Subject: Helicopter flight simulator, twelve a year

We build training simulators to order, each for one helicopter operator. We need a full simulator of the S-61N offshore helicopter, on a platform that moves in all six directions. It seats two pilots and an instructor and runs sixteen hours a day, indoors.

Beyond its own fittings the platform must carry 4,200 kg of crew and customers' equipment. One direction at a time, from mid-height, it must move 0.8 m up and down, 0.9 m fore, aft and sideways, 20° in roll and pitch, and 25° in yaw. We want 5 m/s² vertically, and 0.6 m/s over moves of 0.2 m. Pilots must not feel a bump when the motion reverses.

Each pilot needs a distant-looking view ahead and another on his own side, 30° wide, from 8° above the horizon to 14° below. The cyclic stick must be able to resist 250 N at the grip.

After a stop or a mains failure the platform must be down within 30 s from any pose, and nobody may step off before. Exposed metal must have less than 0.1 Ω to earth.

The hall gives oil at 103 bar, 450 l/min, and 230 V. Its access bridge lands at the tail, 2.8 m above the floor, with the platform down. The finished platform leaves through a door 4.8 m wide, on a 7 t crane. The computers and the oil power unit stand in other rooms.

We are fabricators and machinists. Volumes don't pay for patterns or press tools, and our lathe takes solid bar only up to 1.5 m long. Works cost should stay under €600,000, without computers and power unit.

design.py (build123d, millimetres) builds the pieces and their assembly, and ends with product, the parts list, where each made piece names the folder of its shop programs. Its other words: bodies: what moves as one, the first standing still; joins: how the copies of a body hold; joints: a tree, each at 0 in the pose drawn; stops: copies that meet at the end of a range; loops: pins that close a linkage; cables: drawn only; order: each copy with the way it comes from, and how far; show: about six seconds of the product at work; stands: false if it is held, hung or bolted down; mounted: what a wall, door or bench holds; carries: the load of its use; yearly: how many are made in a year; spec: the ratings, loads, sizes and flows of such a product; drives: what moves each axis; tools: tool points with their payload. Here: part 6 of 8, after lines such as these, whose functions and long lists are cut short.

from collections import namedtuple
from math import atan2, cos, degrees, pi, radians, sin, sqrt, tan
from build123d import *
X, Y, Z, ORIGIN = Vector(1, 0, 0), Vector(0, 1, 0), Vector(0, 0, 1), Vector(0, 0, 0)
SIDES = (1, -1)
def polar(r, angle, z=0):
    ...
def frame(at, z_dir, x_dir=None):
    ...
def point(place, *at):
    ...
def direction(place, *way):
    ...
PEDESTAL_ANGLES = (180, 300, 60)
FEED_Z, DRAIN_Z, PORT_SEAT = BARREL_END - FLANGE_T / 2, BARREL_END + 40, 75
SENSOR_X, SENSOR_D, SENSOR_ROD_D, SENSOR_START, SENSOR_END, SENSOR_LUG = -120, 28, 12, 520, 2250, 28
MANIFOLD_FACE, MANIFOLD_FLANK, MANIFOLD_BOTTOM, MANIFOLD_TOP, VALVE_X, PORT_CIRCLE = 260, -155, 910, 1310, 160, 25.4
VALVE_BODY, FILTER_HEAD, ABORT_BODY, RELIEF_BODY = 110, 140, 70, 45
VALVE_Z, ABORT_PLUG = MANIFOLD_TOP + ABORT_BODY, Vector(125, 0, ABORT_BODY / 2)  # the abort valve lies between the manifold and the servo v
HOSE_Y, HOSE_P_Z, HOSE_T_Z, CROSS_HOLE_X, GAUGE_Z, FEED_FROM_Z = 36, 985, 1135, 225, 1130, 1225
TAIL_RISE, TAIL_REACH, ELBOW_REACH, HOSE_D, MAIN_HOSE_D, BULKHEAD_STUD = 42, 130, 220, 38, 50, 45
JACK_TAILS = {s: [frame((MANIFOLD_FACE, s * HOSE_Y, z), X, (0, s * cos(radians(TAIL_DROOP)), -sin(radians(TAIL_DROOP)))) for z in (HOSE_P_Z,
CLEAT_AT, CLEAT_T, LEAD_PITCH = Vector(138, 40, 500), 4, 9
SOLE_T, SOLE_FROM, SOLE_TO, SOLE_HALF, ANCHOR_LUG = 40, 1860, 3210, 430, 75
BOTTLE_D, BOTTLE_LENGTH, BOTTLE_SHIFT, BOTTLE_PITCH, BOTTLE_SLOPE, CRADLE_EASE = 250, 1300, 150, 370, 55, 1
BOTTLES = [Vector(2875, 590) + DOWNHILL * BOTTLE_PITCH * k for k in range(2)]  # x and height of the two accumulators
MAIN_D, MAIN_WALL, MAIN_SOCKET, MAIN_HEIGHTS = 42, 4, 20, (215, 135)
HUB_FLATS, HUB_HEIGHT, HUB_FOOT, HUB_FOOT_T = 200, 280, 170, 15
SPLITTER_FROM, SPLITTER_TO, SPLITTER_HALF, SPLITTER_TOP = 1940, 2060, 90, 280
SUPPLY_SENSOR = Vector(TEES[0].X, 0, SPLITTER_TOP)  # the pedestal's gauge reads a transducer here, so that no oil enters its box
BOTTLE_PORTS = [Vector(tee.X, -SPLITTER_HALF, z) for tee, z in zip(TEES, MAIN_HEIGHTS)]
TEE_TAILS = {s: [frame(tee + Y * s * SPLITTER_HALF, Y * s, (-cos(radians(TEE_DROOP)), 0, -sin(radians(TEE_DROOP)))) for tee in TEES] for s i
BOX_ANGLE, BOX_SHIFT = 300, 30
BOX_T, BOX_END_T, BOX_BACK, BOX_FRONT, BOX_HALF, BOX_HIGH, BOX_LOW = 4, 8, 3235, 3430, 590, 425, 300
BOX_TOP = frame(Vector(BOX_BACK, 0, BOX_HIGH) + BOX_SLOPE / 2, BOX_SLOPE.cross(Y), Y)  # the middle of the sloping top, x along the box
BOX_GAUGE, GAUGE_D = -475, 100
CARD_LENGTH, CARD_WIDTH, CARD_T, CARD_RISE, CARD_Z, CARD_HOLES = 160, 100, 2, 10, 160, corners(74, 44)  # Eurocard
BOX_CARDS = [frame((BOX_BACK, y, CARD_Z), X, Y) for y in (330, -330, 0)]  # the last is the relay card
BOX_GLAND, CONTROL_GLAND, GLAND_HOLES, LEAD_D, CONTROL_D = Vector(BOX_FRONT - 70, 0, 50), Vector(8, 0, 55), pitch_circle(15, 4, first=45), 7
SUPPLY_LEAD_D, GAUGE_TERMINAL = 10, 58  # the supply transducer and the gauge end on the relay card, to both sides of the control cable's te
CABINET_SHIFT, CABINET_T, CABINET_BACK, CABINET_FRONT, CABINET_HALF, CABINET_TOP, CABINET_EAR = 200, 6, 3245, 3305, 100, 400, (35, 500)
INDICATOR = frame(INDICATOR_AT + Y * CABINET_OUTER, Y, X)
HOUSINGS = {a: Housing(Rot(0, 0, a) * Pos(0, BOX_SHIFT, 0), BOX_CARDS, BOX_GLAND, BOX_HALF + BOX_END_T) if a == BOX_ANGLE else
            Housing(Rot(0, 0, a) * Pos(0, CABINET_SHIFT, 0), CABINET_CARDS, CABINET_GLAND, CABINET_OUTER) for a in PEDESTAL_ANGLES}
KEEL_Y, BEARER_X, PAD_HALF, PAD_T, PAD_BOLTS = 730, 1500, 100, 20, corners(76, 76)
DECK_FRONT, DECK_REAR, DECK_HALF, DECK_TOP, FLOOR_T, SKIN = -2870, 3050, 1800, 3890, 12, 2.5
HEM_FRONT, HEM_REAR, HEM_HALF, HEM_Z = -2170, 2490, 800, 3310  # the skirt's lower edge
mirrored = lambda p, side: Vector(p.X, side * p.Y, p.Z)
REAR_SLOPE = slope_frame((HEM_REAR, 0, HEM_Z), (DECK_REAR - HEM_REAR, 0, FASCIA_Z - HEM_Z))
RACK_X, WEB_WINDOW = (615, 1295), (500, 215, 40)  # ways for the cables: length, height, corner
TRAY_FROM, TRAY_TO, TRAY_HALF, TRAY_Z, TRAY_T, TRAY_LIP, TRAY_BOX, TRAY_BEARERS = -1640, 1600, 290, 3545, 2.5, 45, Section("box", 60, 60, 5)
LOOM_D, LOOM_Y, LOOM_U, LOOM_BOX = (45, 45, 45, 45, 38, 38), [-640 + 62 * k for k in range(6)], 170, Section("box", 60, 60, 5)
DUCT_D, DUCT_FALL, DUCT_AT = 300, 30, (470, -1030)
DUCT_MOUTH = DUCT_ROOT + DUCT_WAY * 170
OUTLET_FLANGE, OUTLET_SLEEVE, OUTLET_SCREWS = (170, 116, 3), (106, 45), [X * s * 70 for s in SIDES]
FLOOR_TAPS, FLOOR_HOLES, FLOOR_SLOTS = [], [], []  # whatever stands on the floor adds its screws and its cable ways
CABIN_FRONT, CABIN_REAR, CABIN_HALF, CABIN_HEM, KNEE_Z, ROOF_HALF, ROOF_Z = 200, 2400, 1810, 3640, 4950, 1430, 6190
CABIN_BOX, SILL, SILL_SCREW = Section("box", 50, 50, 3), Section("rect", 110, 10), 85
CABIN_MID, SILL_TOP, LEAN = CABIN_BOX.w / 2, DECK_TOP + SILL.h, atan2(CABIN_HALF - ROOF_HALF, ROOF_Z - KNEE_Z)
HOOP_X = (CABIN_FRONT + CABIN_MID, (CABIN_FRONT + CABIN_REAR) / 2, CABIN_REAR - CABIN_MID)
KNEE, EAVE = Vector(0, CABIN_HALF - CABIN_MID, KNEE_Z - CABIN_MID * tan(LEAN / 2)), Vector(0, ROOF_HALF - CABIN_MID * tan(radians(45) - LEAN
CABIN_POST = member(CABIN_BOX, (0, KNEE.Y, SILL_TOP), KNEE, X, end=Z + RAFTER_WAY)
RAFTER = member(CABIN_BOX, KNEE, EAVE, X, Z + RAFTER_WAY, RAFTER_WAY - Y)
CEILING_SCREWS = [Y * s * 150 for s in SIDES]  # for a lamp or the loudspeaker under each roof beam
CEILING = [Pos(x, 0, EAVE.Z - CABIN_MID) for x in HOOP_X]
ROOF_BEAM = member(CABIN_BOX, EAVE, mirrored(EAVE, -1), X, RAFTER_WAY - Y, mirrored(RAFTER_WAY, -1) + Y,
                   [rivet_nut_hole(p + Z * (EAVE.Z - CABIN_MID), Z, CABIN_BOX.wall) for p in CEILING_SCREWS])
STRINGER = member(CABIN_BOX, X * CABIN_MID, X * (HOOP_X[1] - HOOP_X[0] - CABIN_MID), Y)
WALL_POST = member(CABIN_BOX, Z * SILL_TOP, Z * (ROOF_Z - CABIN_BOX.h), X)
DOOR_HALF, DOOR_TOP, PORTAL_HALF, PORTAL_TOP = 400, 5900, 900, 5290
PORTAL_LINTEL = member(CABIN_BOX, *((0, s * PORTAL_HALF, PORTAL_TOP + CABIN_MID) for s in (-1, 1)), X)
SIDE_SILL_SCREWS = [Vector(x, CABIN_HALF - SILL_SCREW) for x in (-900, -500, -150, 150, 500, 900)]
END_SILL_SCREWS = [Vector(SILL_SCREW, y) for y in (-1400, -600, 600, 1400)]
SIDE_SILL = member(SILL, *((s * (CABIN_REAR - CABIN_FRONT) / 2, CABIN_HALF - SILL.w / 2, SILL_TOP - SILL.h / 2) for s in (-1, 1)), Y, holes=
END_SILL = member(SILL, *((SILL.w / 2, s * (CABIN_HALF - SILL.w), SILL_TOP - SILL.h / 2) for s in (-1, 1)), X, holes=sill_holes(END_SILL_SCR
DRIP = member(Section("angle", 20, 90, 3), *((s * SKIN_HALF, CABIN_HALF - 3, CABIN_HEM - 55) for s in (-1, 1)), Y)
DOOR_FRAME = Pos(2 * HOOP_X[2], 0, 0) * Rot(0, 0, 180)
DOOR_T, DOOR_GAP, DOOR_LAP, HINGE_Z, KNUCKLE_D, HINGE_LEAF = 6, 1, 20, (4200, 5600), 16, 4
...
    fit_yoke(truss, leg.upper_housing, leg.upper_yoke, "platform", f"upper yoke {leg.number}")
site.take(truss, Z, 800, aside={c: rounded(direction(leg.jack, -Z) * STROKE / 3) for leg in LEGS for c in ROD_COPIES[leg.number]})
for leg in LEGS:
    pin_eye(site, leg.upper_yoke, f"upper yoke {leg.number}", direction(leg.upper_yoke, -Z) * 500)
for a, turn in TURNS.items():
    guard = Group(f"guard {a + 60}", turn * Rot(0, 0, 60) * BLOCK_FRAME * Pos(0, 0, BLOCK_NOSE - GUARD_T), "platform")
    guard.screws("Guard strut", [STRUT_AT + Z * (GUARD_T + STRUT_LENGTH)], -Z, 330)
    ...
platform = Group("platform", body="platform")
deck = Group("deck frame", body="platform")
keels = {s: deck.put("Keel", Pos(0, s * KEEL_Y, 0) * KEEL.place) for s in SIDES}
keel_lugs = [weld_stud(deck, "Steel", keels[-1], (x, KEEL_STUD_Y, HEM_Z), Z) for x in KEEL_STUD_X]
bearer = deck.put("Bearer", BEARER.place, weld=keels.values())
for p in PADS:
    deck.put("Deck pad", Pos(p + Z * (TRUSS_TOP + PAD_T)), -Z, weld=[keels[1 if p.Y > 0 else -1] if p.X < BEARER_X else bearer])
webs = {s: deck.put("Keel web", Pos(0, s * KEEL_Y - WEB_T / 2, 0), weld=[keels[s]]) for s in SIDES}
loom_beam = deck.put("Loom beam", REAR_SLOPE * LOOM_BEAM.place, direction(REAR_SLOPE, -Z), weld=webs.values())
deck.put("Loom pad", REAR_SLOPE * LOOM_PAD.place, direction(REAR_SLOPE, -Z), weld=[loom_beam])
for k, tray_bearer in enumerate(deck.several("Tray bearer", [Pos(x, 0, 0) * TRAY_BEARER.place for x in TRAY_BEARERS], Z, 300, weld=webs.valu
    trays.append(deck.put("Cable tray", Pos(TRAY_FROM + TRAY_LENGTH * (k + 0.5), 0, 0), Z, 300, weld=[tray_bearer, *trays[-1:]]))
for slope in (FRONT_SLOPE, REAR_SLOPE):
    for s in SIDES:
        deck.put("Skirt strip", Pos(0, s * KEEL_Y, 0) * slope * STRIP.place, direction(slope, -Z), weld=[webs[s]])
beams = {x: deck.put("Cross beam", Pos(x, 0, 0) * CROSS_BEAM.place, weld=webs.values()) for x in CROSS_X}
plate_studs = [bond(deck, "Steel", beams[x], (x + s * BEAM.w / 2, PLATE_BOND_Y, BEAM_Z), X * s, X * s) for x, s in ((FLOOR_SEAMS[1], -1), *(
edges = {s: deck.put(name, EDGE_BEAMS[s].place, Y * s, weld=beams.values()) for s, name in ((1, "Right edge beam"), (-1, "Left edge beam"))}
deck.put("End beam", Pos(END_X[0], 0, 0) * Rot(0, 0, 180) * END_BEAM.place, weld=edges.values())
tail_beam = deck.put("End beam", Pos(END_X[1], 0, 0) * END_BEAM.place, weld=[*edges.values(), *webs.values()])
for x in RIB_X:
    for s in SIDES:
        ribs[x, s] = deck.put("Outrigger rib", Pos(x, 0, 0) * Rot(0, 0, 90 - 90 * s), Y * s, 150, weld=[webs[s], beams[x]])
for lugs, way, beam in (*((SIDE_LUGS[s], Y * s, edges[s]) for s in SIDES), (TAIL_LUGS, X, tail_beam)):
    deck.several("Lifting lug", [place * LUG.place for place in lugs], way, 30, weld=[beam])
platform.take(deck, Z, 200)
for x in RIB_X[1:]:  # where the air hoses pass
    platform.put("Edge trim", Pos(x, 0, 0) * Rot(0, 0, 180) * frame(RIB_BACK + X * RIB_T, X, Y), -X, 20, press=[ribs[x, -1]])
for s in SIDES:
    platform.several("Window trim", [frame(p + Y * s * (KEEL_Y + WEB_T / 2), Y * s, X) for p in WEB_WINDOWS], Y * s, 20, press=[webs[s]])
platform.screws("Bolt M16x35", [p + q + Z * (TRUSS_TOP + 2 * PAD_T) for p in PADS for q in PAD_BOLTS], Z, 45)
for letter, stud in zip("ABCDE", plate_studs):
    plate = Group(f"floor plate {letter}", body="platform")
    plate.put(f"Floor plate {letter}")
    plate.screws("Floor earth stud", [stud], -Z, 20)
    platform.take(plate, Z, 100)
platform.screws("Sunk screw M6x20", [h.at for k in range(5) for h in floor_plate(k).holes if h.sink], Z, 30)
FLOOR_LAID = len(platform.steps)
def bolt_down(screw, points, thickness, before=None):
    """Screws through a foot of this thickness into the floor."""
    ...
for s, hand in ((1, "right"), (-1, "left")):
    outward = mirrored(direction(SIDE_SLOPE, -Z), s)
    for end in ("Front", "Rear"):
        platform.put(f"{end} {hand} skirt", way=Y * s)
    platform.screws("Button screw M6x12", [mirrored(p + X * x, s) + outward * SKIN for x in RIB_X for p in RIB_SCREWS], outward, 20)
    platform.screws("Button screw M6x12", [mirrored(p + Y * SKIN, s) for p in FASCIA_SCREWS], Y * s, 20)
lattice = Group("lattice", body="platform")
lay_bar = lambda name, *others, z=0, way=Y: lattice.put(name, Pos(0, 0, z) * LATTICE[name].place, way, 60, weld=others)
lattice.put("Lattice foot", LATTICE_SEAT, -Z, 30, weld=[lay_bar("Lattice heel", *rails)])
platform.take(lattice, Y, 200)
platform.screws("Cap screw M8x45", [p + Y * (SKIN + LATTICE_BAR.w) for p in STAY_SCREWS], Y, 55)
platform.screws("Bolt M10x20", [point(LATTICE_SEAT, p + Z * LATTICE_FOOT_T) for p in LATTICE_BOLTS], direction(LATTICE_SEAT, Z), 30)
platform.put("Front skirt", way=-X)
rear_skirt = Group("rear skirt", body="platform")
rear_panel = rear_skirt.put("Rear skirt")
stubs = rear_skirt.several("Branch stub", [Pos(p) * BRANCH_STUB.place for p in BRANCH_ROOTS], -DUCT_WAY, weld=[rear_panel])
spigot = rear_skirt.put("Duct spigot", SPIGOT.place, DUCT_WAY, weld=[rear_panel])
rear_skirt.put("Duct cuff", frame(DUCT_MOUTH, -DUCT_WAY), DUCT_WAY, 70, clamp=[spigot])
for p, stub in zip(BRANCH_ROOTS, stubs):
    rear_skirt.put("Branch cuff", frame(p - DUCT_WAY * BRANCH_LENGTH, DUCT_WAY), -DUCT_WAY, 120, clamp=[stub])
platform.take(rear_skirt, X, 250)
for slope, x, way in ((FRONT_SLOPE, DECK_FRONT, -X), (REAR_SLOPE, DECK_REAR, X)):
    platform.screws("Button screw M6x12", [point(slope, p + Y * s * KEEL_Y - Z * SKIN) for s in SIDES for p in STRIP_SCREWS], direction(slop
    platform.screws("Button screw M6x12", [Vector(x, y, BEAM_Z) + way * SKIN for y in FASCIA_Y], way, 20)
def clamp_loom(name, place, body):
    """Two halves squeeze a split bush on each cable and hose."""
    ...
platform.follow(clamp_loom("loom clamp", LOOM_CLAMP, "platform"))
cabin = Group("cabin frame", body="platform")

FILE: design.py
HALF_TURNS = [Pos(HOOP_X[1], 0, 0) * Rot(0, 0, a) for a in (0, 180)]
side_sills = [cabin.put("Side sill", turn * SIDE_SILL.place) for turn in HALF_TURNS]

END_FRAMES = [turn * Pos(CABIN_FRONT - HOOP_X[1], 0, 0) for turn in HALF_TURNS]
end_sills = [cabin.put("End sill", end * END_SILL.place, weld=side_sills) for end in END_FRAMES]
hoops = []
for x in HOOP_X:
    posts = [cabin.put("Cabin post", Pos(x, 0, 0) * Rot(0, 0, a) * CABIN_POST.place, weld=[sill]) for a, sill in zip((0, 180), side_sills)]
    rafters = [cabin.put("Rafter", Pos(x, 0, 0) * Rot(0, 0, a) * RAFTER.place, weld=[post]) for a, post in zip((0, 180), posts)]
    hoops.append((*posts, cabin.put("Roof beam", Pos(x, 0, 0) * ROOF_BEAM.place, weld=rafters)))
stringers = []
for x, before, after in zip(HOOP_X, hoops, hoops[1:]):
    for k, y, z, way in ((0, KNEE.Y, KNEE_Z - 45, Y), (1, -KNEE.Y, KNEE_Z - 45, -Y), *((2, y, EAVE.Z, Z) for y in (70 - ROOF_HALF, 0, ROOF_HALF - 70))):
        stringers.append(cabin.put("Stringer", Pos(x, y, z) * STRINGER.place, way, weld=[before[k], after[k]]))
openings = []
for k, sill, half, name, bar in ((0, end_sills[0], PORTAL_HALF, "Portal lintel", PORTAL_LINTEL), (2, end_sills[1], DOOR_HALF, "Door lintel", DOOR_LINTEL)):
    posts = [cabin.put("Wall post", Pos(HOOP_X[k], s * (half + CABIN_MID), 0) * WALL_POST.place, X * (k - 1), weld=[sill, hoops[k][2]]) for s in SIDES]
    openings.append([*hoops[k], *posts, cabin.put(name, Pos(HOOP_X[k], 0, 0) * bar.place, X * (k - 1), weld=posts)])
bond(cabin, "Aluminium", hoops[0][0], (HOOP_X[0] + CABIN_MID, KNEE.Y, BOND_Z), X, polar(1, -60))
roof_lugs = [weld_stud(cabin, "Aluminium", hoops[1][2], (HOOP_X[1] + CABIN_MID, ROOF_BOND_Y, EAVE.Z), X)]
cabin.nuts("Rivet nut", [p + LOCK_LEAD + X * HOOP_X[2] for p in LOCK_SCREWS], -Z, openings[1][-1])
cabin.put("Grommet 16", Pos(LOCK_LEAD + Vector(HOOP_X[2], 0, CABIN_BOX.h)), Z, 20, press=openings[1][-1:])
for z in HINGE_Z:
    cabin.put("Hinge plate", DOOR_FRAME * Pos(CABIN_REAR, 0, z), -X, weld=posts[1:])
for place, hoop, piece in zip(CEILING, hoops, ("Loudspeaker", "Cabin lamp", "Cabin lamp")):
    cabin.nuts("Rivet nut", [point(place, p) for p in CEILING_SCREWS], -Z, hoop[2])
    cabin.put(piece, place, -Z, 30)
    cabin.screws("Button screw M6x16", [point(place, p - Z * 3) for p in CEILING_SCREWS], -Z, 20)

platform.several("Air outlet", [Pos(p) for p in RACK_OUTLETS], Z, 20)
bolt_down("Cap screw M8x14", [p + q for p in RACK_OUTLETS for q in OUTLET_SCREWS], OUTLET_FLANGE[2])
RACK_FILL = (("Power supply", "Interface unit", "Card panel", "Card panel"), ("Amplifier", "Amplifier", "Amplifier", "Interface unit"))
for k, (place, units) in enumerate(zip(RACKS, RACK_FILL)):
    rack = Group(f"rack {k + 1}", place, "platform")
    base = rack.put("Rack base")
    sides = []
    for turn in (Location(), Pos(0, 0, 2 * RACK_MID) * Rot(180, 0, 0)):
        sides.append(rack.put("Rack side", turn, weld=[base]))
        rack.put("Rack strip", turn * RACK_STRIP.place, -X, 30, weld=sides[-1:])
    shelves = [z for z, unit in zip(RACK_BAYS, units) if unit != "Card panel"]
    for s, side in zip(SIDES, sides):
        rack.several("Rack runner", [Pos(sum(RUNNER_ENDS) * (s < 0), 0, z) * Rot(0, 0, 90 - 90 * s) * RACK_RUNNER.place for z in shelves], -Y * s, weld=[side])
    rack.put("Rack top", weld=sides)
    for s, side in zip(SIDES, sides):
        rack.nuts("Rivet nut", [p for p in RACK_BACK_SCREWS if p.Y * s > 0], -X, side)
    rack.screws("Earth stud", [p + Z * RACK_BASE_T for p in RACK_STUDS], Z, 20)
    for z, unit in zip(RACK_BAYS, units):
        if unit == "Card panel":
            panel = Group(f"loader cards at {z:.0f}", place * Pos(SKIN, 0, z), "platform")
            panel.put(unit)
            for card in PANEL_CARDS:
                fit_card(panel, card, "Loader card")
            fit_card(panel, PANEL_RELAY, "Relay card")
            rack.take(panel, X, 100)
            rack.screws("Button screw M6x16", [p + Vector(SKIN + CARD_PANEL_T, 0, z) for p in BAY_SCREWS], X, 20)
        else:
            rack.put(unit, Pos(SKIN, 0, z), X, 320)
            rack.screws("Button screw M6x12", [p + Vector(2 * SKIN, 0, z) for p in BAY_SCREWS], X, 20)
    platform.take(rack, Z, 100)
    bolt_down("Cap screw M8x20", [point(place, p) for p in RACK_SCREWS], RACK_BASE_T)
    platform.put("Rack back", place, -Y, 12, before=[Z * 20, -Y * 100])  # once the units are plugged up
    platform.screws("Button screw M6x16", [point(place, p - X * SKIN) for p in RACK_BACK_SCREWS], -Y, 20)

desk = Group("console", DESK, "platform")
desk_top = desk.put("Desk top")
desk.nuts("Clinch nut", [DESK_KEYS + p + Z * DESK_HEIGHT for p in PANEL_SCREWS], -Z, desk_top)
DESK_ENDS = [Location(), Pos(-DESK_DEPTH, 0, 0) * Rot(0, 0, 180)]
for turn, way in zip(DESK_ENDS, (Y, -Y)):
    desk.put("Desk end", turn, way, weld=[desk_top])
desk.screws("Earth stud", [DESK_EARTH], X, 20)
for m in MONITORS:
    desk.put("Grommet 60", frame(m + Z * DESK_HEIGHT, -Z), -Z, 20, press=[desk_top])
    desk.put("Monitor", Pos(m + Z * (DESK_HEIGHT + DESK_T)))
    desk.screws("Button screw M6x12", [m + p + Z * DESK_HEIGHT for p in MONITOR_SCREWS], -Z, 20)
desk.put("Switch panel", Pos(DESK_KEYS + Z * (DESK_HEIGHT + DESK_T)), Z, 60)
desk.screws("Button screw M4x10", [DESK_KEYS + p + Z * (DESK_HEIGHT + DESK_T + 4) for p in PANEL_SCREWS], Z, 20)
desk.put("Stop button", Pos(DESK_STOP + Z * (DESK_HEIGHT + DESK_T)), Z, 60)
desk.screws("Button nut", [DESK_STOP + Z * DESK_HEIGHT], -Z, 60)
platform.take(desk, Z, 100)
bolt_down("Cap screw M8x14", [point(DESK * turn, p) for turn in DESK_ENDS for p in DESK_SCREWS], DESK_T)
bolt_down("Cap screw M8x14", [point(DESK, p) for p in DESK_BACK_SCREWS], DESK_T, before=direction(DESK, X) * 800)
platform.put("Instructor seat", CHAIR, -Y, 500)
bolt_down("Cap screw M8x20", [point(CHAIR, p) for p in SEAT_SCREWS], SEAT_RAIL_T)
end_walls = [Group(f"cabin end {k + 1}", end, "platform") for k, end in enumerate(END_FRAMES)]
for wall, piece, opening in zip(end_walls, ("Front wall", "Rear wall"), openings):
    bond(wall, "Aluminium", wall.put(piece, Rot(0, 0, 180), glue=opening), (0, WALL_BOND_Y, BOND_Z), X, X)
cabin.take(end_walls[1], X, 60)
door = Group("door", DOOR_FRAME, "door")
door_leaf = door.put("Door")
door.put("Pull handle", Pos((PULL_SCREWS[0] + PULL_SCREWS[1]) / 2 + X * DOOR_T), X, 30)
door.put("Door armature", Pos(LOCK_AT), -X, 30)
door.screws("Button screw M6x16", PULL_SCREWS, -X, 20)
door.put("Pull handle", Pos((PULL_SCREWS[0] + PULL_SCREWS[1]) / 2 + OUTER_PULL) * Rot(0, 0, 180), -X, 30)
door.screws("Button screw M6x16", [p + X * DOOR_T for p in (*(p + OUTER_PULL for p in PULL_SCREWS), *ARMATURE_SCREWS)], X, 20)
latch = [door.copy("Latch case", LATCH), door.copy("Latch lever", LATCH, "latch")]
door.step(latch, X, 80)
door.screws("Button screw M6x16", [point(LATCH, p + Z * LATCH_FLANGE_T) for p in LATCH_SCREWS], X, 20)
cabin.take(door, -X, 150, before=-Z * 2200)
hanging = Group("door hanging", DOOR_FRAME, "platform")
for z in HINGE_Z:
    hanging.step([hanging.copy("Hinge post", Pos(HINGE_AT + Z * z)), hanging.copy("Hinge leaf", Pos(HINGE_AT + Z * z), "door")], X, 40)
    hanging.screws("Button screw M6x16", [p + Vector(CABIN_REAR + HINGE_LEAF, HINGE_Y, z) for p in HINGE_SCREWS["fixed"]], X, 20)
    hanging.screws("Button screw M6x10", [p + Vector(DOOR_X + DOOR_T + HINGE_LEAF, HINGE_Y, z) for p in HINGE_SCREWS["door"]], X, 20, "door")
hanging.put("Door magnet", Pos(LOCK_AT), -Z, 60)
hanging.screws("Cap screw M6x55", [p + Vector(HOOP_X[2], LOCK_AT.Y, DOOR_TOP - 42) for p in LOCK_SCREWS], -Z, 65)
tongue = hanging.put("Latch tongue", LATCH * Pos(0, 0, -LATCH_REACH - TONGUE_T), -X, 20, "latch")
hanging.screws("Washer M8", [point(LATCH, -Z * (LATCH_REACH + TONGUE_T))], -X, 20, "latch")
hanging.screws("Button screw M8x16", [point(LATCH, -Z * (LATCH_REACH + TONGUE_T + 1.6))], -X, 25, "latch")
cabin.follow(hanging)
FLOOR_TAPS.append(DOOR_BUFFER)
STOPS.append({"joint": "door", "at": DOOR_SWING, "between": [door_leaf, *platform.screws("Door buffer", [DOOR_BUFFER], Z, 20)]})
hinge("door", "platform", "door", point(DOOR_FRAME, HINGE_AT + Z * HINGE_Z[0]), Z, range=[0, DOOR_SWING], holds_by="hand", lifts_off=True, after={"latch": 90})
hinge("latch", "door", "latch", point(DOOR_FRAME * LATCH, ORIGIN), X, range=[0, 90], holds_by=latch)
platform.take(cabin, Z, 1400)
bolt_down("Cap screw M8x20", [*(point(turn, p) for turn in HALF_TURNS for p in SIDE_SILL_SCREWS), *(point(end, p) for end in END_FRAMES for p in END_SILL_SCREWS)], SILL.h)

platform.take(end_walls[0], -X, 4, [Z * 10, -X * 60])
for k, turn in enumerate(HALF_TURNS):
    side = Group(f"cabin side {k + 1}", turn, "platform")
    skin = side.put("Cabin side")
    bond(side, "Aluminium", skin, (SIDE_BOND_X, CABIN_HALF, BOND_Z), -Y, -Y)
    side.put("Drip rail", DRIP.place, -Z, 60, glue=[skin])
    platform.take(side, direction(turn, Y), 100)
    JOINS.extend([skin, hoop[k], "glue"] for hoop in hoops)


# ---- Flying controls. Each of the four axes has a loader at one end and an idler at the other
def fit_pivot(into, place, fixed, turning, drive=None, way=Z, valve=0):
    """A loader, if it has a drive's name, or an idler, with its flange on `place` and its stub along z; returns the stub."""
    unit = Group(f"pivot of {turning} {'loader' if drive else 'idler'}", into.place * place, fixed)
    if drive:
        pair = [unit.copy("Loader case", Rot(0, 0, valve)), unit.copy("Loader shaft", Location(), turning)]
        unit.step(pair, Z, 50)
        stub = pair[1]
        DRIVES.append({"joint": drive, "by": pair, "rated": 200, "peak": 200, "speed": 120})
    else:
        housing, inner = unit.put("Idler housing"), []
        for z, side in zip(IDLER_SEATS, (-Z, Z)):
            if inner:
                unit.put("Idler spacer", Location(), Z, 70, turning)
            rings = [unit.copy("Outer ring 6005", Pos(0, 0, z)), unit.copy("Inner ring 6005", Pos(0, 0, z), turning)]
            unit.step(rings, side, 40)
            JOINS.append([rings[0], housing, "press"])
            inner.append(rings[1])
        stub = unit.put("Idler spindle", Location(), Z, 80, turning, press=inner)
        unit.put("Idler washer", Pos(0, 0, IDLER_SEATS[0]), -Z, 25, turning)
        unit.screws("Button screw M8x16", [Z * (IDLER_SEATS[0] - 3)], -Z, 35, turning)
    into.take(unit, direction(place, way), 60)
    return stub


def drive_pin(group, at, way, body, *through, piece="Hub pin"):
    """A spring pin is driven from `way` through a hub whose middle is `at`."""
    group.put(piece, frame(Vector(at) + way * HUB_D / 2, way), way, 50, body, press=through)


def build_shaft(name, x):
    """A cross shaft with a hub welded on each end."""
    shaft = Group(name, Pos(x, 0, CONTROL_Z), name)
    tube = shaft.put("Control shaft", CONTROL_SHAFT.place)
    hubs = {s: shaft.put("Shaft hub", frame(Y * s * (SHAFT_HALF + HUB_LENGTH), -Y * s, -Z), Y * s, 30, weld=[tube]) for s in SIDES}
    return shaft, tube, hubs


def mount_shaft(shaft, hubs, x, swing):
    for s in SIDES:
        place = frame(Y * s * BRACKET_Y, -Y * s, Z * s)
        stub = fit_pivot(shaft, place, "platform", shaft.body, shaft.body if s > 0 else None, -Z)
        drive_pin(shaft, Y * s * (BRACKET_Y - STUB_ROOT - STUB_PIN), Z, shaft.body, hubs[s], stub)
        shaft.put("Loader bracket", Pos(0, 0, -CONTROL_Z) * Rot(0, 0, 90 - 90 * s), Y * s, 80, "platform")
        shaft.screws("Cap screw M8x20", [point(place, p + Z * LOADER_FLANGE_T) for p in LOADER_SCREWS], -Y * s, 25, "platform")
    platform.take(shaft, Z, 300)
    bolt_down("Cap screw M8x18", [mirrored(p, s) + X * x for s in SIDES for p in BRACKET_SCREWS], BRACKET_T)
    hinge(shaft.body, "platform", shaft.body, (x, BRACKET_Y - 40, CONTROL_Z), Y, range=[-swing, swing])


def tie(group, name, place, right, left):
    """A link between the two pilots' controls; `place` lies under its middle, with z along its pins."""
    way = direction(place, Z)
    group.put("Tie link", place * Pos(0, 0, 0.1) * TIE_LINK.place, way, 30, name)
    pins = sorted((point(place, Y * s * PILOT_Y) for s in SIDES), key=lambda p: -p.Y)
    for pin, body in zip(pins, (right, left)):
        group.screws("Link screw", [pin], way, 35, body)
    hinge(name, right, name, point(group.place, pins[0] + way * LINK_T / 2), way)
    LOOPS.append({"between": [name, left], "at": on_site(point(group.place, pins[1] + way * LINK_T / 2)), "axis": rounded(way)})


collective, tube, hubs = build_shaft("collective", COLLECTIVE_X)
sockets = {y: collective.put("Lever socket", Pos(0, y, 0) * LEVER_SOCKET.place, weld=[tube]) for y in COLLECTIVE_Y}
mount_shaft(collective, hubs, COLLECTIVE_X, 10)

STICKS, PEDALS = {1: "cyclic roll", -1: "left stick"}, {1: "pedals", -1: "left pedals"}
cyclic, tube, hubs = build_shaft("cyclic pitch", CYCLIC_X)
STICK_PIVOTS = {s: frame((STICK_BASE_X - CYCLIC_X, s * PILOT_Y, 0), -X, Y) for s in SIDES}
for s in SIDES:
    cyclic.put("Stick plate", STICK_PIVOTS[s] * Pos(0, 0, -STICK_PLATE.t), -X, 30, weld=[tube])
for s, body in STICKS.items():
    place = STICK_PIVOTS[s]
    stub = fit_pivot(cyclic, place, "cyclic pitch", body, body if s > 0 else None, valve=-90)
    cyclic.screws("Cap screw M8x20", [point(place, p + Z * LOADER_FLANGE_T) for p in LOADER_SCREWS], -X, 25)
    sockets[s * PILOT_Y] = cyclic.put("Stick socket", Pos(STICK_X - CYCLIC_X, s * PILOT_Y, 0) * STICK_SOCKET.place, -X, 50, body)
    drive_pin(cyclic, point(place, Z * (STUB_ROOT + STUB_PIN)), -Y, body, sockets[s * PILOT_Y], stub)
mount_shaft(cyclic, hubs, CYCLIC_X, 12)
for s, body in STICKS.items():
    hinge(body, "cyclic pitch", body, (STICK_BASE_X - 40, s * PILOT_Y, CONTROL_Z), X, **({"range": [-12, 12]} if s > 0 else {}))
tie(platform, "stick link", frame((STICK_X - HUB_D / 2, 0, CONTROL_Z + LINK_ARM), -X, Z), *STICKS.values())

PEDAL_Z, pedal_posts = DECK_TOP + STUB_ROOT, {}
for s, body in PEDALS.items():
    place = Pos(PEDAL_X, s * PILOT_Y, DECK_TOP)
    stub = fit_pivot(platform, place, "platform", body, body if s > 0 else None)
    bolt_down("Cap screw M8x20", [point(place, p) for p in LOADER_SCREWS], LOADER_FLANGE_T)
    post = Group(body, place * Pos(0, 0, STUB_ROOT), body)
    pedal_posts[s] = post.put("Pedal post")
    post.put("Pedal arm", Pos(0, 0, PEDAL_ARM_Z), Z, 160, weld=[pedal_posts[s]])
    platform.take(post, Z, 50)
    drive_pin(platform, point(post.place, Z * STUB_PIN), -X, body, pedal_posts[s], stub)
    hinge(body, "platform", body, point(place, Z * 40), Z, **({"range": [-20, 20]} if s > 0 else {}))
tie(platform, "pedal link", Pos(PEDAL_X + PEDAL_ARM, 0, PEDAL_Z + PEDAL_ARM_Z + 12), *PEDALS.values())

platform.several("Floor stool", STOOLS, Z, 300)
bolt_down("Cap screw M8x16", [point(place, p) for place in STOOLS for p in STOOL_SCREWS], STOOL_T)
for panel in ("Raised floor", "Right raised floor"):
    platform.put(panel, Location(), Z, 120)
platform.screws("Sunk screw M6x16", [h.at for h in RAISED_HOLES if h.sink], Z, 25)
platform.put("Air outlet", Pos(NOSE_OUTLET), Z, 20)
platform.screws("Cap screw M8x14", [NOSE_OUTLET + p + Z * OUTLET_FLANGE[2] for p in OUTLET_SCREWS], Z, 25)
for s, body in PEDALS.items():
    bar = Group(f"bar of {body}", Pos(PEDAL_X, s * PILOT_Y, PEDAL_Z + POST_TOP), body)
    hub = bar.put("Shaft hub", SHAFT_HUB.place)
    treads = bar.put("Pedal bar", Pos(0, 0, HUB_LENGTH), Z, 30, weld=[hub])
    for place in TOE_BRAKES:
        bar.put("Toe brake", Pos(0, 0, HUB_LENGTH) * place, direction(place, Z), 20, glue=[treads])
    platform.take(bar, Z, 40)
    drive_pin(platform, point(bar.place, Z * STUB_PIN), X, body, hub, pedal_posts[s])

for piece, tube, x, y, body in (*(("Cyclic stick", CYCLIC_STICK, STICK_X, s * PILOT_Y, STICKS[s]) for s in SIDES),
                                *(("Collective lever", COLLECTIVE_LEVER, COLLECTIVE_X, y, "collective") for y in COLLECTIVE_Y)):
    stick, tip = Group(f"{piece.lower()} at {y}", Pos(x, y, CONTROL_Z), body), Vector(tube.points[-1])
    stem = stick.put(piece)
    stick.put("Grip", frame(tip, tip - Vector(tube.points[-2])), tip - Vector(tube.points[-2]), 130, glue=[stem])
    platform.take(stick, Z, 80)
    drive_pin(platform, (x, y, CONTROL_Z + SOCKET_TOP - SOCKET_PIN), -Y, body, sockets[y], stem, piece="Stick pin")


def fit_keys(group, place):
    way = direction(place, Z)
    group.put("Switch panel", place * Pos(0, 0, SKIN), way, 60)
    group.screws("Button screw M4x10", [point(place, p + Z * (SKIN + 4)) for p in PANEL_SCREWS], way, 20)


console = Group("centre console", body="platform")
lid = console.put("Console lid")
for s in SIDES:
    console.put("Console side", Pos(CONSOLE_X, 0, 0) * Rot(0, 0, 90 - 90 * s), Y * s, weld=[lid])
main_panel = console.put("Main panel", weld=[lid])
for place in PANEL_CHEEKS:
    console.put("Panel cheek", place, direction(place, Y), weld=[main_panel])
console.nuts("Clinch nut", [point(place, p) for place in CLUSTERS for p in CLUSTER_SCREWS], direction(PANEL_FACE, -Z), main_panel)
console.nuts("Clinch nut", [point(CONSOLE_KEYS, p) for p in PANEL_SCREWS], direction(CONSOLE_KEYS, -Z), lid)
fit_keys(console, CONSOLE_KEYS)
console.put("Stop button", Pos(CONSOLE_STOP + Z * SKIN), Z, 60)
console.screws("Button nut", [CONSOLE_STOP], -Z, 60)
for place in CLUSTERS:
    console.put("Instrument cluster", place * Pos(0, 0, SKIN), direction(place, Z), 90)
    console.screws("Button screw M4x10", [point(place, p + Z * (SKIN + 4)) for p in CLUSTER_SCREWS], direction(place, Z), 20)
platform.take(console, Z, 500)
platform.screws("Button screw M6x12", [mirrored(p, s) + Vector(CONSOLE_X, 0, RAISED_Z + SKIN) for s in SIDES for p in CONSOLE_SCREWS], Z, 20)
platform.screws("Button screw M6x12", [point(place, p + Z * PANEL_CHEEK_T) for place in PANEL_CHEEKS for p in PANEL_CHEEK_SCREWS], Z, 20)
platform.several("Seat", PILOT_SEATS, X + Z, 900)
platform.screws("Cap screw M8x20", [point(seat, p + Z * SEAT_RAIL_T) for seat in PILOT_SEATS for p in SEAT_SCREWS], Z, 25)
platform.several("Floor hatch", SIDE_HATCHES, Z, 20)  # the hatches go on last, with seats, controls and console in place
for piece, halves, aft in (("Pedal hatch", PEDAL_HATCHES, 270), ("Stick hatch", STICK_HATCHES, -60)):
    for s, place in zip(SIDES, halves):
        platform.put(piece, place, Z, 22, before=[Y * s * 45, X * aft, Z * 200, X * 150, Z * 700])
platform.screws("Button screw M6x12", [p + Z * HATCH_T for p in HATCH_SCREWS], Z, 20)

# ---- The shell is welded, glazed and lowered over the controls
shell = Group("cockpit shell", body="platform")
cockpit_roof, formers = shell.put("Cockpit roof"), []
brow = shell.put("Cockpit brow", way=-X, weld=[cockpit_roof])
for x in FORMER_X:
    beam = shell.put("Former beam", Pos(x, 0, 0) * FORMER_BEAM.place, -Z, weld=[cockpit_roof])
    formers.append({s: shell.put("Former post", Pos(x, 0, 0) * Rot(0, 0, 90 - 90 * s) * FORMER_POST.place, -Z, weld=[beam]) for s in SIDES})
canopy = Group("overhead panel", body="platform")
overhead = canopy.put("Overhead panel", weld=[brow])
canopy.nuts("Clinch nut", [*(point(OVERHEAD_KEYS, p) for p in PANEL_SCREWS), *(point(place, p) for place in QUADRANTS.values() for p in QUADRANT_SCREWS)], Z, overhead)
shell.take(canopy, -Z, 100)
cockpit_sides = {s: shell.put(f"Cockpit {hand} side", way=Y * s, weld=[posts[s] for posts in formers]) for s, hand in ((1, "right"), (-1, "left"))}
windscreen = shell.put("Windscreen frame", way=-X, weld=[brow, *cockpit_sides.values()])
bonnet = shell.put("Bonnet", way=-X, weld=[windscreen, *cockpit_sides.values()])
shell.put("Nose", way=-X, weld=[bonnet, *cockpit_sides.values()])
bond(shell, "Aluminium", cockpit_sides[1], (COCKPIT_BOND_X, COCKPIT_HALF + SKIN, BOND_Z), Y, COCKPIT_BOND_WAY)
for facet in FACETS:
    shell.put("Front pane", facet * SCREEN, direction(facet * SCREEN, -Z), 30, glue=[windscreen])
for s in SIDES:
    shell.put("Side pane", Pos(0, s * (COCKPIT_HALF - PANE_T / 2) - PANE_T / 2, 0), -Y * s, 30, glue=[cockpit_sides[s]])
    shell.put("Grab handle", frame(mirrored(GRAB_SCREWS[0] / 2 + GRAB_SCREWS[1] / 2 + Y * SKIN, s), X, Y * s), Y * s, 30)
    shell.screws("Side knob", [mirrored(SIDE_KNOB + Y * SKIN, s)], Y * s, 30)
    shell.screws("Button screw M6x12", [mirrored(p, s) for p in (*GRAB_SCREWS, SIDE_KNOB)], -Y * s, 20)
fit_keys(shell, OVERHEAD_KEYS)
for name, place in QUADRANTS.items():
    pair = [shell.copy("Quadrant case", place * Pos(0, 0, SKIN)), shell.copy("Quadrant lever", place * Pos(0, 0, SKIN), name)]
    shell.step(pair, -Z, 60)
    shell.screws("Button screw M4x10", [point(place, p + Z * (SKIN + 4)) for p in QUADRANT_SCREWS], -Z, 20)
    hinge(name, "platform", name, point(place, Z * (SKIN - QUADRANT_PIVOT)), Y, range=[-QUADRANT_SWING, QUADRANT_SWING], holds_by=pair)
platform.take(shell, Z, 1400)
bolt_down("Cap screw M8x14", [mirrored(p, s) for s in SIDES for p in SIDE_SCREWS], SKIN)
# ---- Each display is welded up on its legs, fitted with its optics, and set against its window
def handed(plane_of_right, thickness):
    """Where a flat piece that is drawn on the right goes on the left."""
    at, across, normal = plane_of_right.origin, plane_of_right.x_dir, plane_of_right.z_dir
    return frame(mirrored(at + normal * thickness, -1), mirrored(-normal, -1), mirrored(across, -1)) * plane_of_right.location.inverse()


TIES_WAY = Vector(HOOP_X[0] + 450, 450, PORTAL_TOP - 250)
for n, (facet, outer) in enumerate(zip(FACETS, (0, 0, *SIDES)), 1):
    display = Group(f"display {n}", facet, "platform")
    inward, up = direction(HOOD, X), direction(HOOD, Z)
    bars = [display.put("Back bottom bar", BACK_BARS[2].place)]
    for turn in (Location(), HOOD * Pos(-BACK_BOX.w, 0, 0) * Rot(0, 0, 180) * HOOD.inverse()):
        bars += [display.put("Back side bar", turn * BACK_BARS[1].place, -inward, 60, weld=bars[:1])]
    bars += [display.put("Back top bar", BACK_BARS[0].place, up, 60, weld=bars[1:])]
    left_flank = handed(flats_and_folds(HOOD_FLANK)[0][0][0], SKIN)
    flanks = {1: display.put("Hood flank", Location(), inward, 60, weld=[bars[2]]), -1: display.put("Hood flank", left_flank, inward, 60, weld=[bars[1]])}
    ledges = [display.put(name, bar.place, -inward + up, 60, weld=flanks.values()) for name, bar in zip(("Lower ledge", "Upper ledge"), LEDGES)]
    front = display.put("Hood front", Location(), inward - up * 0.5, 60, weld=[bars[0], *flanks.values()])
    display.put("Hood lid", Location(), up, 60, weld=[bars[3], *flanks.values()])
    feet = []
    for name, s in (("Outer leg", outer), ("Raked leg", -outer)) if outer else ((name, s) for name in ("Inner leg", "Raked leg") for s in SIDES):
        feet.append((display.put(name, Pos(0, (s - 1) * LEG_FEET[name].Y, 0) * DISPLAY_LEGS[name].place, -Z, 60, weld=bars[:1]), mirrored(LEG_FEET[name], s), 0))
    if outer:
        hand = "Right" if outer > 0 else "Left"
        stay = display.put(f"{hand} stay", DISPLAY_STAYS[outer].place, -Z, 60, weld=bars[:1])
        display.put(f"{hand} leg brace", facet.inverse() * LEG_BRACES[outer].place, -Z, 60, weld=[stay, feet[0][0]])
        feet.append((stay, mirrored(STAY_FOOT, outer), 90))
    foot_screws = []
    for leg_copy, at, turn in feet:
        display.put("Leg foot", Pos(at + Z * DECK_TOP) * Rot(0, 0, turn), -Z, 30, weld=[leg_copy])
        foot_screws += [point(facet * Pos(at) * Rot(0, 0, turn), p) for p in LEG_SCREWS]
    if outer:
        gantry = Group(f"gantry {n}", Pos(0, outer * GANTRY_Y, 0), "platform")
        turn_over = Pos(0, 0, GANTRY_Z) * Rot(90 - 90 * outer, 0, 0) * Pos(0, 0, -GANTRY_Z)
        arm = gantry.put("Gantry arm", turn_over * GANTRY_ARM.place, X, 60, weld=[flanks[outer]])
        post = gantry.put("Gantry post", GANTRY_POST.place, -Z, 60, weld=[arm])
        gantry.put("Gantry foot", Pos(GANTRY_FOOT_X, 0, DECK_TOP), -Z, 30, weld=[post])
        bond(gantry, "Aluminium", post, point(GANTRY_POST.place, Z * (BOND_Z - GANTRY_POST.place.position.Z)) + Y * outer * GANTRY_BOX.w / 2, Y * outer, X)
        display.follow(gantry)
        display.put(f"{hand} gantry brace", facet.inverse() * GANTRY_BRACES[outer].place, Z, 60, weld=[stay, post])
    else:
        bond(display, "Aluminium", feet[0][0], feet[0][1] + Vector(-LEG_BAR.h / 2, 0, BOND_Z), -X, -Y)
    display.put("Beamsplitter", GLASS, -inward, 560, glue=ledges)
    for bar, k in ((bars[3], 1), (bars[0], -1)):
        display.nuts("Rivet nut", BACK_SCREWS[k], -inward, bar)
    display.nuts("Rivet nut", [h.at for h in HOOD_FRONT.holes], direction(SCREEN, -Z), front)
    cover = Group(f"mirror {n}", facet, "platform")
    panel = cover.put("Back cover")
    cover.put("Mirror plate", MIRROR_SEAT, inward, 60, weld=[cover.put("Mirror rib", Pos(0, s * RIB_Y, 0) * MIRROR_RIB.place, inward, 60, weld=[panel]) for s in SIDES])
    cover.screws("Mirror shim", [p + inward * MIRROR_PLATE_T for p in MIRROR_SCREWS], inward, 30)
    cover.put("Concave mirror", MIRROR_SEAT * Pos(-MIRROR_DROP, 0, MIRROR_PLATE_T + MIRROR_SHIM[2]), inward, 40)
    cover.screws("Button screw M6x30", [p - inward * BACK_COVER_T for p in MIRROR_SCREWS], -inward, 40)
    display.take(cover, -inward, 200)
    display.screws("Button screw M6x16", [p - inward * BACK_COVER_T for k in SIDES for p in BACK_SCREWS[k]], -inward, 20)
    display.put("Display tube", TUBE_SEAT * Pos(0, 0, LID_T), up, 60)
    display.screws("Button screw M6x10", [point(TUBE_SEAT, p + Z * (LID_T + 3)) for p in TUBE_SCREWS], up, 20)
    cowl = Group(f"cowl {n}", facet, "platform")
    shroud = cowl.put("Shroud")
    hat = cowl.put("Cowl", way=up, weld=[shroud])
    for name, end, onto in (("Shroud end", SHROUD_END, [shroud]), ("Cowl end", COWL_END, [shroud, hat])):
        for turn, way in ((Location(), Y), (handed(flats_and_folds(end)[0][0][0], SKIN), -Y)):
            cowl.put(name, turn, way, 40, weld=onto)
    cowl.put("Grommet 38", frame(COWL_MOUTH + COWL_WAY * SKIN, COWL_WAY), COWL_WAY, 20, press=[hat])
    display.take(cowl, up, 400)
    display.screws("Button screw M6x10", [p + up * SKIN for p in COWL_SCREWS], up, 20)
    platform.take(display, direction(facet, -X) + Z * 0.05, 500)
    bolt_down("Cap screw M8x20", foot_screws, LEG_FOOT_T, before=None if outer else [-X * 150, Y * facet.position.Y * 4])
    if outer:
        bolt_down("Cap screw M8x20", [point(gantry.place, p + X * GANTRY_FOOT_X) for p in GANTRY_SCREWS], LEG_FOOT_T, before=Vector(300, outer * 800))
    platform.several("Hood spacer", [facet * SCREEN * Pos(p + Z * SKIN) for p in HOOD_TIES], direction(facet * SCREEN, X), 130)
    clear = direction(facet * SCREEN, -Z)
    ties = [platform.copy("Button screw M6x30", frame(point(facet * SCREEN, p), clear)) for p in HOOD_TIES]
    inside = point(facet * SCREEN, sum(HOOD_TIES, ORIGIN) / 2) + clear * 300
    platform.steps.append({"put": ties, "path": [rounded(clear * 300), rounded(TIES_WAY - inside), rounded(Z * 1500)]})  # handed in through the cabin's open roof
roof = Group("cabin roof", HALF_TURNS[0], "platform")
skin = roof.put("Cabin roof", glue=[hoop[2] for hoop in hoops])
roof_lugs.append(weld_stud(roof, "Aluminium", skin, (CABIN_MID + STUD_LUG, ROOF_BOND_Y + BOND_REACH, ROOF_Z), -Z))
platform.take(roof, Z, 100)

# ---- The services stand, and the loaders' oil block under the floor
stand = Group("services stand", Pos(STAND_AT))
stand_foot = stand.put("Stand foot")
stand_posts = [stand.put("Stand post", Pos(0, s * STAND_POST_Y, 0) * STAND_POST.place, weld=[stand_foot]) for s in SIDES]
stand_lug = weld_stud(stand, "Steel", stand_posts[0], STAND_STUD, -Y)
base_lug = weld_stud(stand, "Steel", stand_foot, BASE_STUD, Z)
weld_stud(stand, "Steel", stand_foot, HALL_STUD, Z)
spigot = stand.put("Stand spigot", STAND_SPIGOT.place, -Z, weld=[stand.put("Stand head", weld=stand_posts)])
stand.put("Duct cuff", Pos(STAND_DUCT - Z * STAND_SPIGOT.length), -Z, 70, clamp=[spigot])
clamp_bar = stand.put("Clamp bar", CLAMP_BAR.place, -X, weld=stand_posts[:1])
arms = [stand.put("Drum arm", Pos(0, y + s * DRUM_ARM_T / 2, 0) * DRUM_ARM.place, Y * s, weld=[clamp_bar]) for s, y in zip((-1, 1), STAND_LOOM_Y)]
stand.put("Loom drum", LOOM_DRUM.place, -X, 400, weld=arms)
stand.put("Stand panel", weld=[stand_foot])
stand.put("Stop plate", way=X, weld=stand_posts[:1])
stand.put("Stop button", frame(STAND_STOP + X * STOP_PLATE.t, X), X, 60)
stand.screws("Button nut", [STAND_STOP], -X, 60)
stand.screws("Bulkhead socket", STAND_SOCKETS[:4], -Z, 40)
stand.screws("Bulkhead tail DN25", STAND_SOCKETS[4:], -Z, 60)
stand.screws("Bulkhead tail DN32", FLOOR_SOCKETS[:2], -X, 60)
stand.screws("Bulkhead socket", FLOOR_SOCKETS[2:], -X, 40)
stand.follow(clamp_loom("stand clamp", stand.place * STAND_CLAMP, "base"))
MOUNTED += [stand_foot, *stand.screws("Anchor M16", [p + Z * HUB_FOOT_T for p in STAND_ANCHORS], Z, 60)]
site.follow(stand)
platform.put("Loader block", Pos(LOADER_BLOCK), -Z, 1600)
platform.screws("Cap screw M8x20", [LOADER_BLOCK + p - Z * 10 for p in LOADER_BLOCK_SCREWS], -Z, 1600)
FLOOR_TAPS += [LOADER_BLOCK + p for p in LOADER_BLOCK_SCREWS]

# ======================================================================== hoses and cables
HOSE, LEAD, DUCT, EARTH = "black rubber", "#c98a4e plastic", "#70746f plastic", "#7fae2b plastic"


def run(body, d, *points, place=Location(), bend=None):
    """The stations of a cable along straight legs, with a bend at each corner: three and a half diameters, unless its radius is given."""
    points = [point(place, p) for p in points]
    ways = [(b - a).normalized() for a, b in zip(points, points[1:])]
    stations = [(points[0], ways[0])]
    for p, before, after in zip(points[1:], ways, ways[1:]):
        back = (bend or 3.5 * d) * tan(radians(before.get_angle(after) / 2))
        stations += [(p - before * back, before)] * ((p - before * back - stations[-1][0]).dot(before) > 1) + [(p + after * back, after)] * (back > 0.5)
    stations += [(points[-1], ways[-1])] * ((points[-1] - stations[-1][0]).dot(ways[-1]) > 1)
    return [[body, on_site(p), rounded(way)] for p, way in stations]


def station(body, at, way, place=Location()):
    return [[body, on_site(point(place, at)), rounded(direction(place, way).normalized())]]


def cable(d, finish, *stretches):
    CABLES.append({"d": d, "finish": finish, "through": [s for stretch in stretches for s in stretch]})


def through_floor(x, y, d):
    FLOOR_HOLES.append((Vector(x, y), d + GROMMET_PLAY))
    return x, y

def terminal_at(card, x, edge):
    """A terminal on the top edge (1) or the bottom edge (-1) of a card."""
    return point(card, x, edge * (CARD_WIDTH / 2 - 8), CARD_RISE + 12)


def indoors(gland, terminal):
    """From a gland along its housing, and up in front of the cards to a terminal."""
    return [(gland.X, terminal.Y, gland.Z), *[(gland.X + 10, terminal.Y, terminal.Z - 45)] * (terminal.Z - gland.Z > 100), terminal]


def along_sole(housing, gland, side, lane):
    """On the floor beside the sole plate, `lane` from its middle, then round its corner and up to a gland."""
    y = side * lane - (BOX_SHIFT if housing.cards is BOX_CARDS else CABINET_SHIFT)
    return [(2150, y, LEAD_D), (2350, y, LEAD_D), (gland.X - 20, side * max(side * y, side * gland.Y + lane - 400), LEAD_D), gland + Y * side * 110]


# A jack's two hoses fold back here, in a V that opens and shuts as the jack swings. Their loops swing wide, which gives them the length for its farthest lean
HOSE_FOLDS = (Vector(1380, 520, 400), Vector(1420, 600, 360))
LEAD_FLANKS = {1: MANIFOLD_FLANK - 25, -1: PORT_SEAT + 55}  # the valves' leads come down the flank that the hoses leave free

# ---- Each jack: two hoses to its pedestal's tees, four leads to its servo card
for leg, angle in zip(LEGS, (a for a in PEDESTAL_ANGLES for _ in SIDES)):
    barrel, s, housing, mouth = f"barrel {leg.number}", leg.side, HOUSINGS[angle], Vector(ELBOW_REACH, 0, TAIL_RISE)
    for upper, lower, fold in zip(JACK_TAILS[s], TEE_TAILS[s], HOSE_FOLDS):
        cable(HOSE_D, HOSE, station(barrel, mouth, X, leg.jack * upper), station("base", mirrored(fold, s), (0, -s, -0.1), leg.pedestal),
              station("base", mouth, -X, leg.pedestal * lower))
    plug, flank, clear = ABORT_PLUG + Vector(VALVE_X, 0, MANIFOLD_TOP), LEAD_FLANKS[s], MANIFOLD_BOTTOM - FILTER_HEAD - 40
    starts = ([(VALVE_X + 88, 0, VALVE_Z + VALVE_BODY + 40), (VALVE_X + 135, 0, VALVE_Z + VALVE_BODY + 40), (VALVE_X + 135, flank, VALVE_Z), (VALVE_X + 135, flank, clear)],
              [plug, plug + X * 35, (plug.X + 35, flank, plug.Z - 120), (plug.X + 35, flank, clear - 15)],
              [(VALVE_X + PORT_CIRCLE, PORT_SEAT + 80, GAUGE_Z), (VALVE_X + PORT_CIRCLE, PORT_SEAT + 120, GAUGE_Z), (VALVE_X + PORT_CIRCLE, PORT_SEAT + 120, 780),
               *[(VALVE_X - 60, 100, 680), (VALVE_X - 60, -100, 680)] * (s > 0)],
              [(SENSOR_X, 0, SENSOR_START - 25), (SENSOR_X, 0, SENSOR_START - 65), (SENSOR_X, -s * 95, SENSOR_START - 65), (SENSOR_X + 60, -s * 110, SENSOR_START + 90),
               (40, -s * 110, SENSOR_START + 90)])
    for k, start in enumerate(starts):
        clip, hole = Vector(CLEAT_AT.X + LEAD_PITCH * (k - 1.5), -s * CLEAT_AT.Y, CLEAT_AT.Z), GLAND_HOLES[k]
        gland = housing.gland + Vector(hole.X, s * housing.half, hole.Y)
        cable(LEAD_D, HOSE if k < 2 else LEAD, run(barrel, LEAD_D, *start, clip + Z * 70, clip, place=leg.jack),
              run("base", LEAD_D, *along_sole(housing, gland, s, 620 + LEAD_PITCH * k), *indoors(gland, terminal_at(housing.cards[s < 0], 18 * k - 27, -1)), place=housing.place))

# ---- The floor: accumulators, gauges, supply hoses and the three control cables
for k, (angle, housing) in enumerate(HOUSINGS.items()):
    turn, relay = Rot(0, 0, angle), housing.cards[2]
    port_y = BOTTLE_SHIFT - BOTTLE_LENGTH / 2 - 60
    for c, port, y in zip(BOTTLES, BOTTLE_PORTS, (port_y - 170, port_y - 220)):
        cable(HOSE_D, HOSE, run("base", HOSE_D, port - Y * TAIL_REACH, (port.X, y, port.Z), (c.X, y, c.Y), (c.X, port_y, c.Y), place=turn))
    glands = {s: housing.gland + CONTROL_GLAND + Y * s * housing.half for s in SIDES}
    down = SPLITTER_FROM - 45
    outside = (SUPPLY_SENSOR + Z * 80, SUPPLY_SENSOR + Z * 125, (down, -70, SPLITTER_TOP + 125), (down, -70, SOLE_T + 6), (down, -560, SOLE_T + 6))
    inside = (*along_sole(housing, glands[-1], -1, 665), *indoors(glands[-1], terminal_at(relay, -GAUGE_TERMINAL, -1)))
    cable(SUPPLY_LEAD_D, HOSE, run("base", SUPPLY_LEAD_D, *(point(turn, p) for p in outside), *(point(housing.place, p) for p in inside)))
    feed = terminal_at(relay, GAUGE_TERMINAL, -1)
    if angle == BOX_ANGLE:
        stem = point(BOX_TOP, BOX_GAUGE, 0, BOX_T - 52)
        way = [(feed.X, feed.Y, 30), (feed.X, stem.Y, 30), (feed.X, stem.Y, 200), stem + direction(BOX_TOP, -Z) * 45, stem]
    else:
        back = point(INDICATOR, -Z * (BOX_END_T + 2))
        way = [feed + Vector(20, 10, -15), back + Vector(8, -20, 0), back]
    cable(5, HOSE, run("base", 5, feed, *way, place=housing.place, bend=10))
    leaving = [*indoors(glands[1], terminal_at(relay, 0, -1))[::-1], glands[1] + Y * 70, (glands[1].X, glands[1].Y + 360, LEAD_D)]
    socket = STAND_AT + FLOOR_SOCKETS[2 + (1, 0, 2)[k]] - X * 70
    along = [point(turn, p) for p in ((SOLE_FROM + 130, 800, LEAD_D), (SOLE_FROM - 10, 400, LEAD_D), (SOLE_FROM - 10, 130, 30), (215, 130, 30))]
    along += {180: [(-215, -200, 30), (-60, -200, 88), (420, -200, 88), (900, -120, LEAD_D)], 300: [point(turn, 215, 330, 30), (900, -140, LEAD_D)],
              60: [point(turn, 215, -330, 30), (900, 140, LEAD_D)]}[angle]
    cable(CONTROL_D, LEAD, run("base", CONTROL_D, *(point(housing.place, p) for p in leaving), *along, (socket.X - 500, socket.Y, LEAD_D), socket - X * 150, socket))
    for s, card in zip(SIDES, housing.cards):
        ends = terminal_at(relay, 33 * s, 1), terminal_at(card, 0, 1)
        cable(LEAD_D, HOSE, run("base", LEAD_D, ends[0], ends[0] + X * 30, ends[1] + X * 30, ends[1], place=housing.place, bend=20))
SPIRAL_D, SPIRAL_PITCH = 10, 70  # a spiral guard keeps the pressure hose off the floor
for z, socket, y, lift in zip(MAIN_HEIGHTS, FLOOR_SOCKETS, (-35, 35), (SPIRAL_D, 0)):
    end, low = STAND_AT + socket - X * 130, MAIN_HOSE_D / 2 + 2 + lift
    a, b = Vector(2200, y, low), Vector(end.X - 900, end.Y, low)
    cable(MAIN_HOSE_D, HOSE, run("base", MAIN_HOSE_D, (HUB_FLATS / 2 + 130, 0, z), (450, 0, z), (1100, y, low), a, b, end - X * 250, end))
    if lift:
        wound = MAIN_HOSE_D + SPIRAL_D
        cable(SPIRAL_D, "#55504c plastic", *(station("base", (wound / 2, 0, SPIRAL_PITCH * k / 4), (0, pi * wound, SPIRAL_PITCH), frame(a, b - a) * Rot(0, 0, 90 * k))
                                               for k in range(4, int(4 * (b - a).length / SPIRAL_PITCH) - 4)))

# ---- The hanging loop: mains, data, video and the loaders' oil, then the air duct with its wire helix
rack_back = lambda rack, bay, y, depth: point(RACKS[rack], SKIN - depth, y, RACK_BAYS[bay])
WELL_Y = point(RACKS[0], X * RACK_CABLES).Y
FLOOR_SLOTS += [Vector(x, WELL_Y) for x in RACK_X]


def from_rack(at, lane):
    """From the back of a unit, down through the floor to the height of a web's window."""
    return [at, (at.X, WELL_Y, at.Z), (at.X, WELL_Y, lane)]


def by_tray(start, end, y, lane, d):
    """Across to its place on the tray at x = start, down on to it, along it, and up again at x = end."""
    ramp = (110 + 3 * d) * (1 if end > start else -1)
    return [(start, y, lane), (start + ramp, y, TRAY_Z + d / 2), (end - ramp, y, TRAY_Z + d / 2), (end, y, lane)]


loom_starts = [rack_back(0, 0, 160, 280), rack_back(0, 1, 95, 260), rack_back(1, 0, 160, 290), rack_back(1, 1, 95, 290),
               *(LOADER_BLOCK + Vector(95, y, -z) for y, z in ((20, 180), (-20, 235)))]
LOOM_HANG = ((3300, 2980, 35), (3460, 2450, 30), (3680, 1900, 55))  # x and z of the first cable, and how far each next one hangs ahead of it
for k, (start, d, y, socket) in enumerate(zip(loom_starts, LOOM_D, LOOM_Y, STAND_SOCKETS)):
    clamp, up_slope, lane = point(LOOM_CLAMP, y, -LOOM_DROP, 0), direction(REAR_SLOPE, X), 3660 - 50 * (k % 2)
    if k < 4:  # these lie on the bearer
        inside = [*from_rack(start, lane), (start.X, y + 60, lane), (start.X + 200, y + 60, HEM_Z + d / 2 + 40), (BEARER_X + 150, y + 30, HEM_Z + d / 2)]
    else:
        tray_y = 260 - 42 * (k - 4)
        inside = [start, start + X * 200, (450, tray_y, start.Z), (700, tray_y, TRAY_Z + d / 2), (TRAY_TO + 120, tray_y, TRAY_Z + d / 2)]
    inside.append((2200, y, HEM_Z - 80))
    hanging = [(x - spread * k, y, z) for x, z, spread in LOOM_HANG]
    cable(d, HOSE, run("platform", d, *inside, clamp - up_slope * 290, clamp + up_slope * 240, *hanging),
          *(station("base", (STAND_AT.X + STAND_LOOM_X, y, z), Z) for z in (STAND_TOP - LOOP_TAIL, DRUM_AT.Z, STAND_CLAMP_Z + 30)),
          station("base", STAND_AT + socket - Z * (70 if k < 4 else 130), Z))
DUCT_LEGS, DUCT_PITCH, DUCT_WIRE = ((260, 0), (615, 82), (100, 0), (880, -67)), 70, 18  # length, and the angle that it turns through


def along_duct(distance):
    """A frame on the duct's centre line, with x along it."""
    place = Pos(DUCT_MOUTH) * Rot(0, DUCT_FALL, 0)
    for length, angle in DUCT_LEGS:
        part, distance = min(distance, length), max(distance - length, 0)
        radius = length / radians(angle) if angle else 0
        place *= Pos(0, 0, -radius) * Rot(0, angle * part / length, 0) * Pos(0, 0, radius) if angle else Pos(part, 0, 0)
    return place


DUCT_RUN, DUCT_TOP = sum(length for length, _ in DUCT_LEGS), STAND_AT + STAND_DUCT - Z * STAND_SPIGOT.length
cable(DUCT_D, DUCT, *(station("platform", ORIGIN, X, along_duct(DUCT_RUN * k / 8)) for k in range(9)), *(station("base", DUCT_TOP - Z * below, Z) for below in (LOOP_TAIL, 0)))
# The wire runs on through the bight that hangs between the platform's end of the duct and the stand's, and up to the stand's cuff
BIGHT_ENDS = along_duct(DUCT_RUN).position, DUCT_TOP - Z * LOOP_TAIL
BIGHT_SAG = 0.367 * (BIGHT_ENDS[1] - BIGHT_ENDS[0]).length
BIGHT = Edge.make_bezier(BIGHT_ENDS[0], point(along_duct(DUCT_RUN), X * BIGHT_SAG), BIGHT_ENDS[1] - Z * BIGHT_SAG, BIGHT_ENDS[1])


def duct_turn(k):
    """The wire's station after k quarter turns."""
    distance = DUCT_PITCH * k / 4
    share = (distance - DUCT_RUN) / BIGHT.length
    at, way = (BIGHT @ share, BIGHT % share) if 0 < share < 1 else (BIGHT_ENDS[1] + Z * (share - 1) * BIGHT.length, Z)
    place = along_duct(distance) if share <= 0 else frame(at, way.cross(Y), way)
    return station("platform" if share < 0.5 else "base", Y * DUCT_D / 2, (DUCT_PITCH, 0, pi * DUCT_D), place * Rot(90 * k, 0, 0))


cable(DUCT_WIRE, "#4a4d4a plastic", *map(duct_turn, range(1, int(4 * (DUCT_RUN + BIGHT.length + LOOP_TAIL) / DUCT_PITCH))))
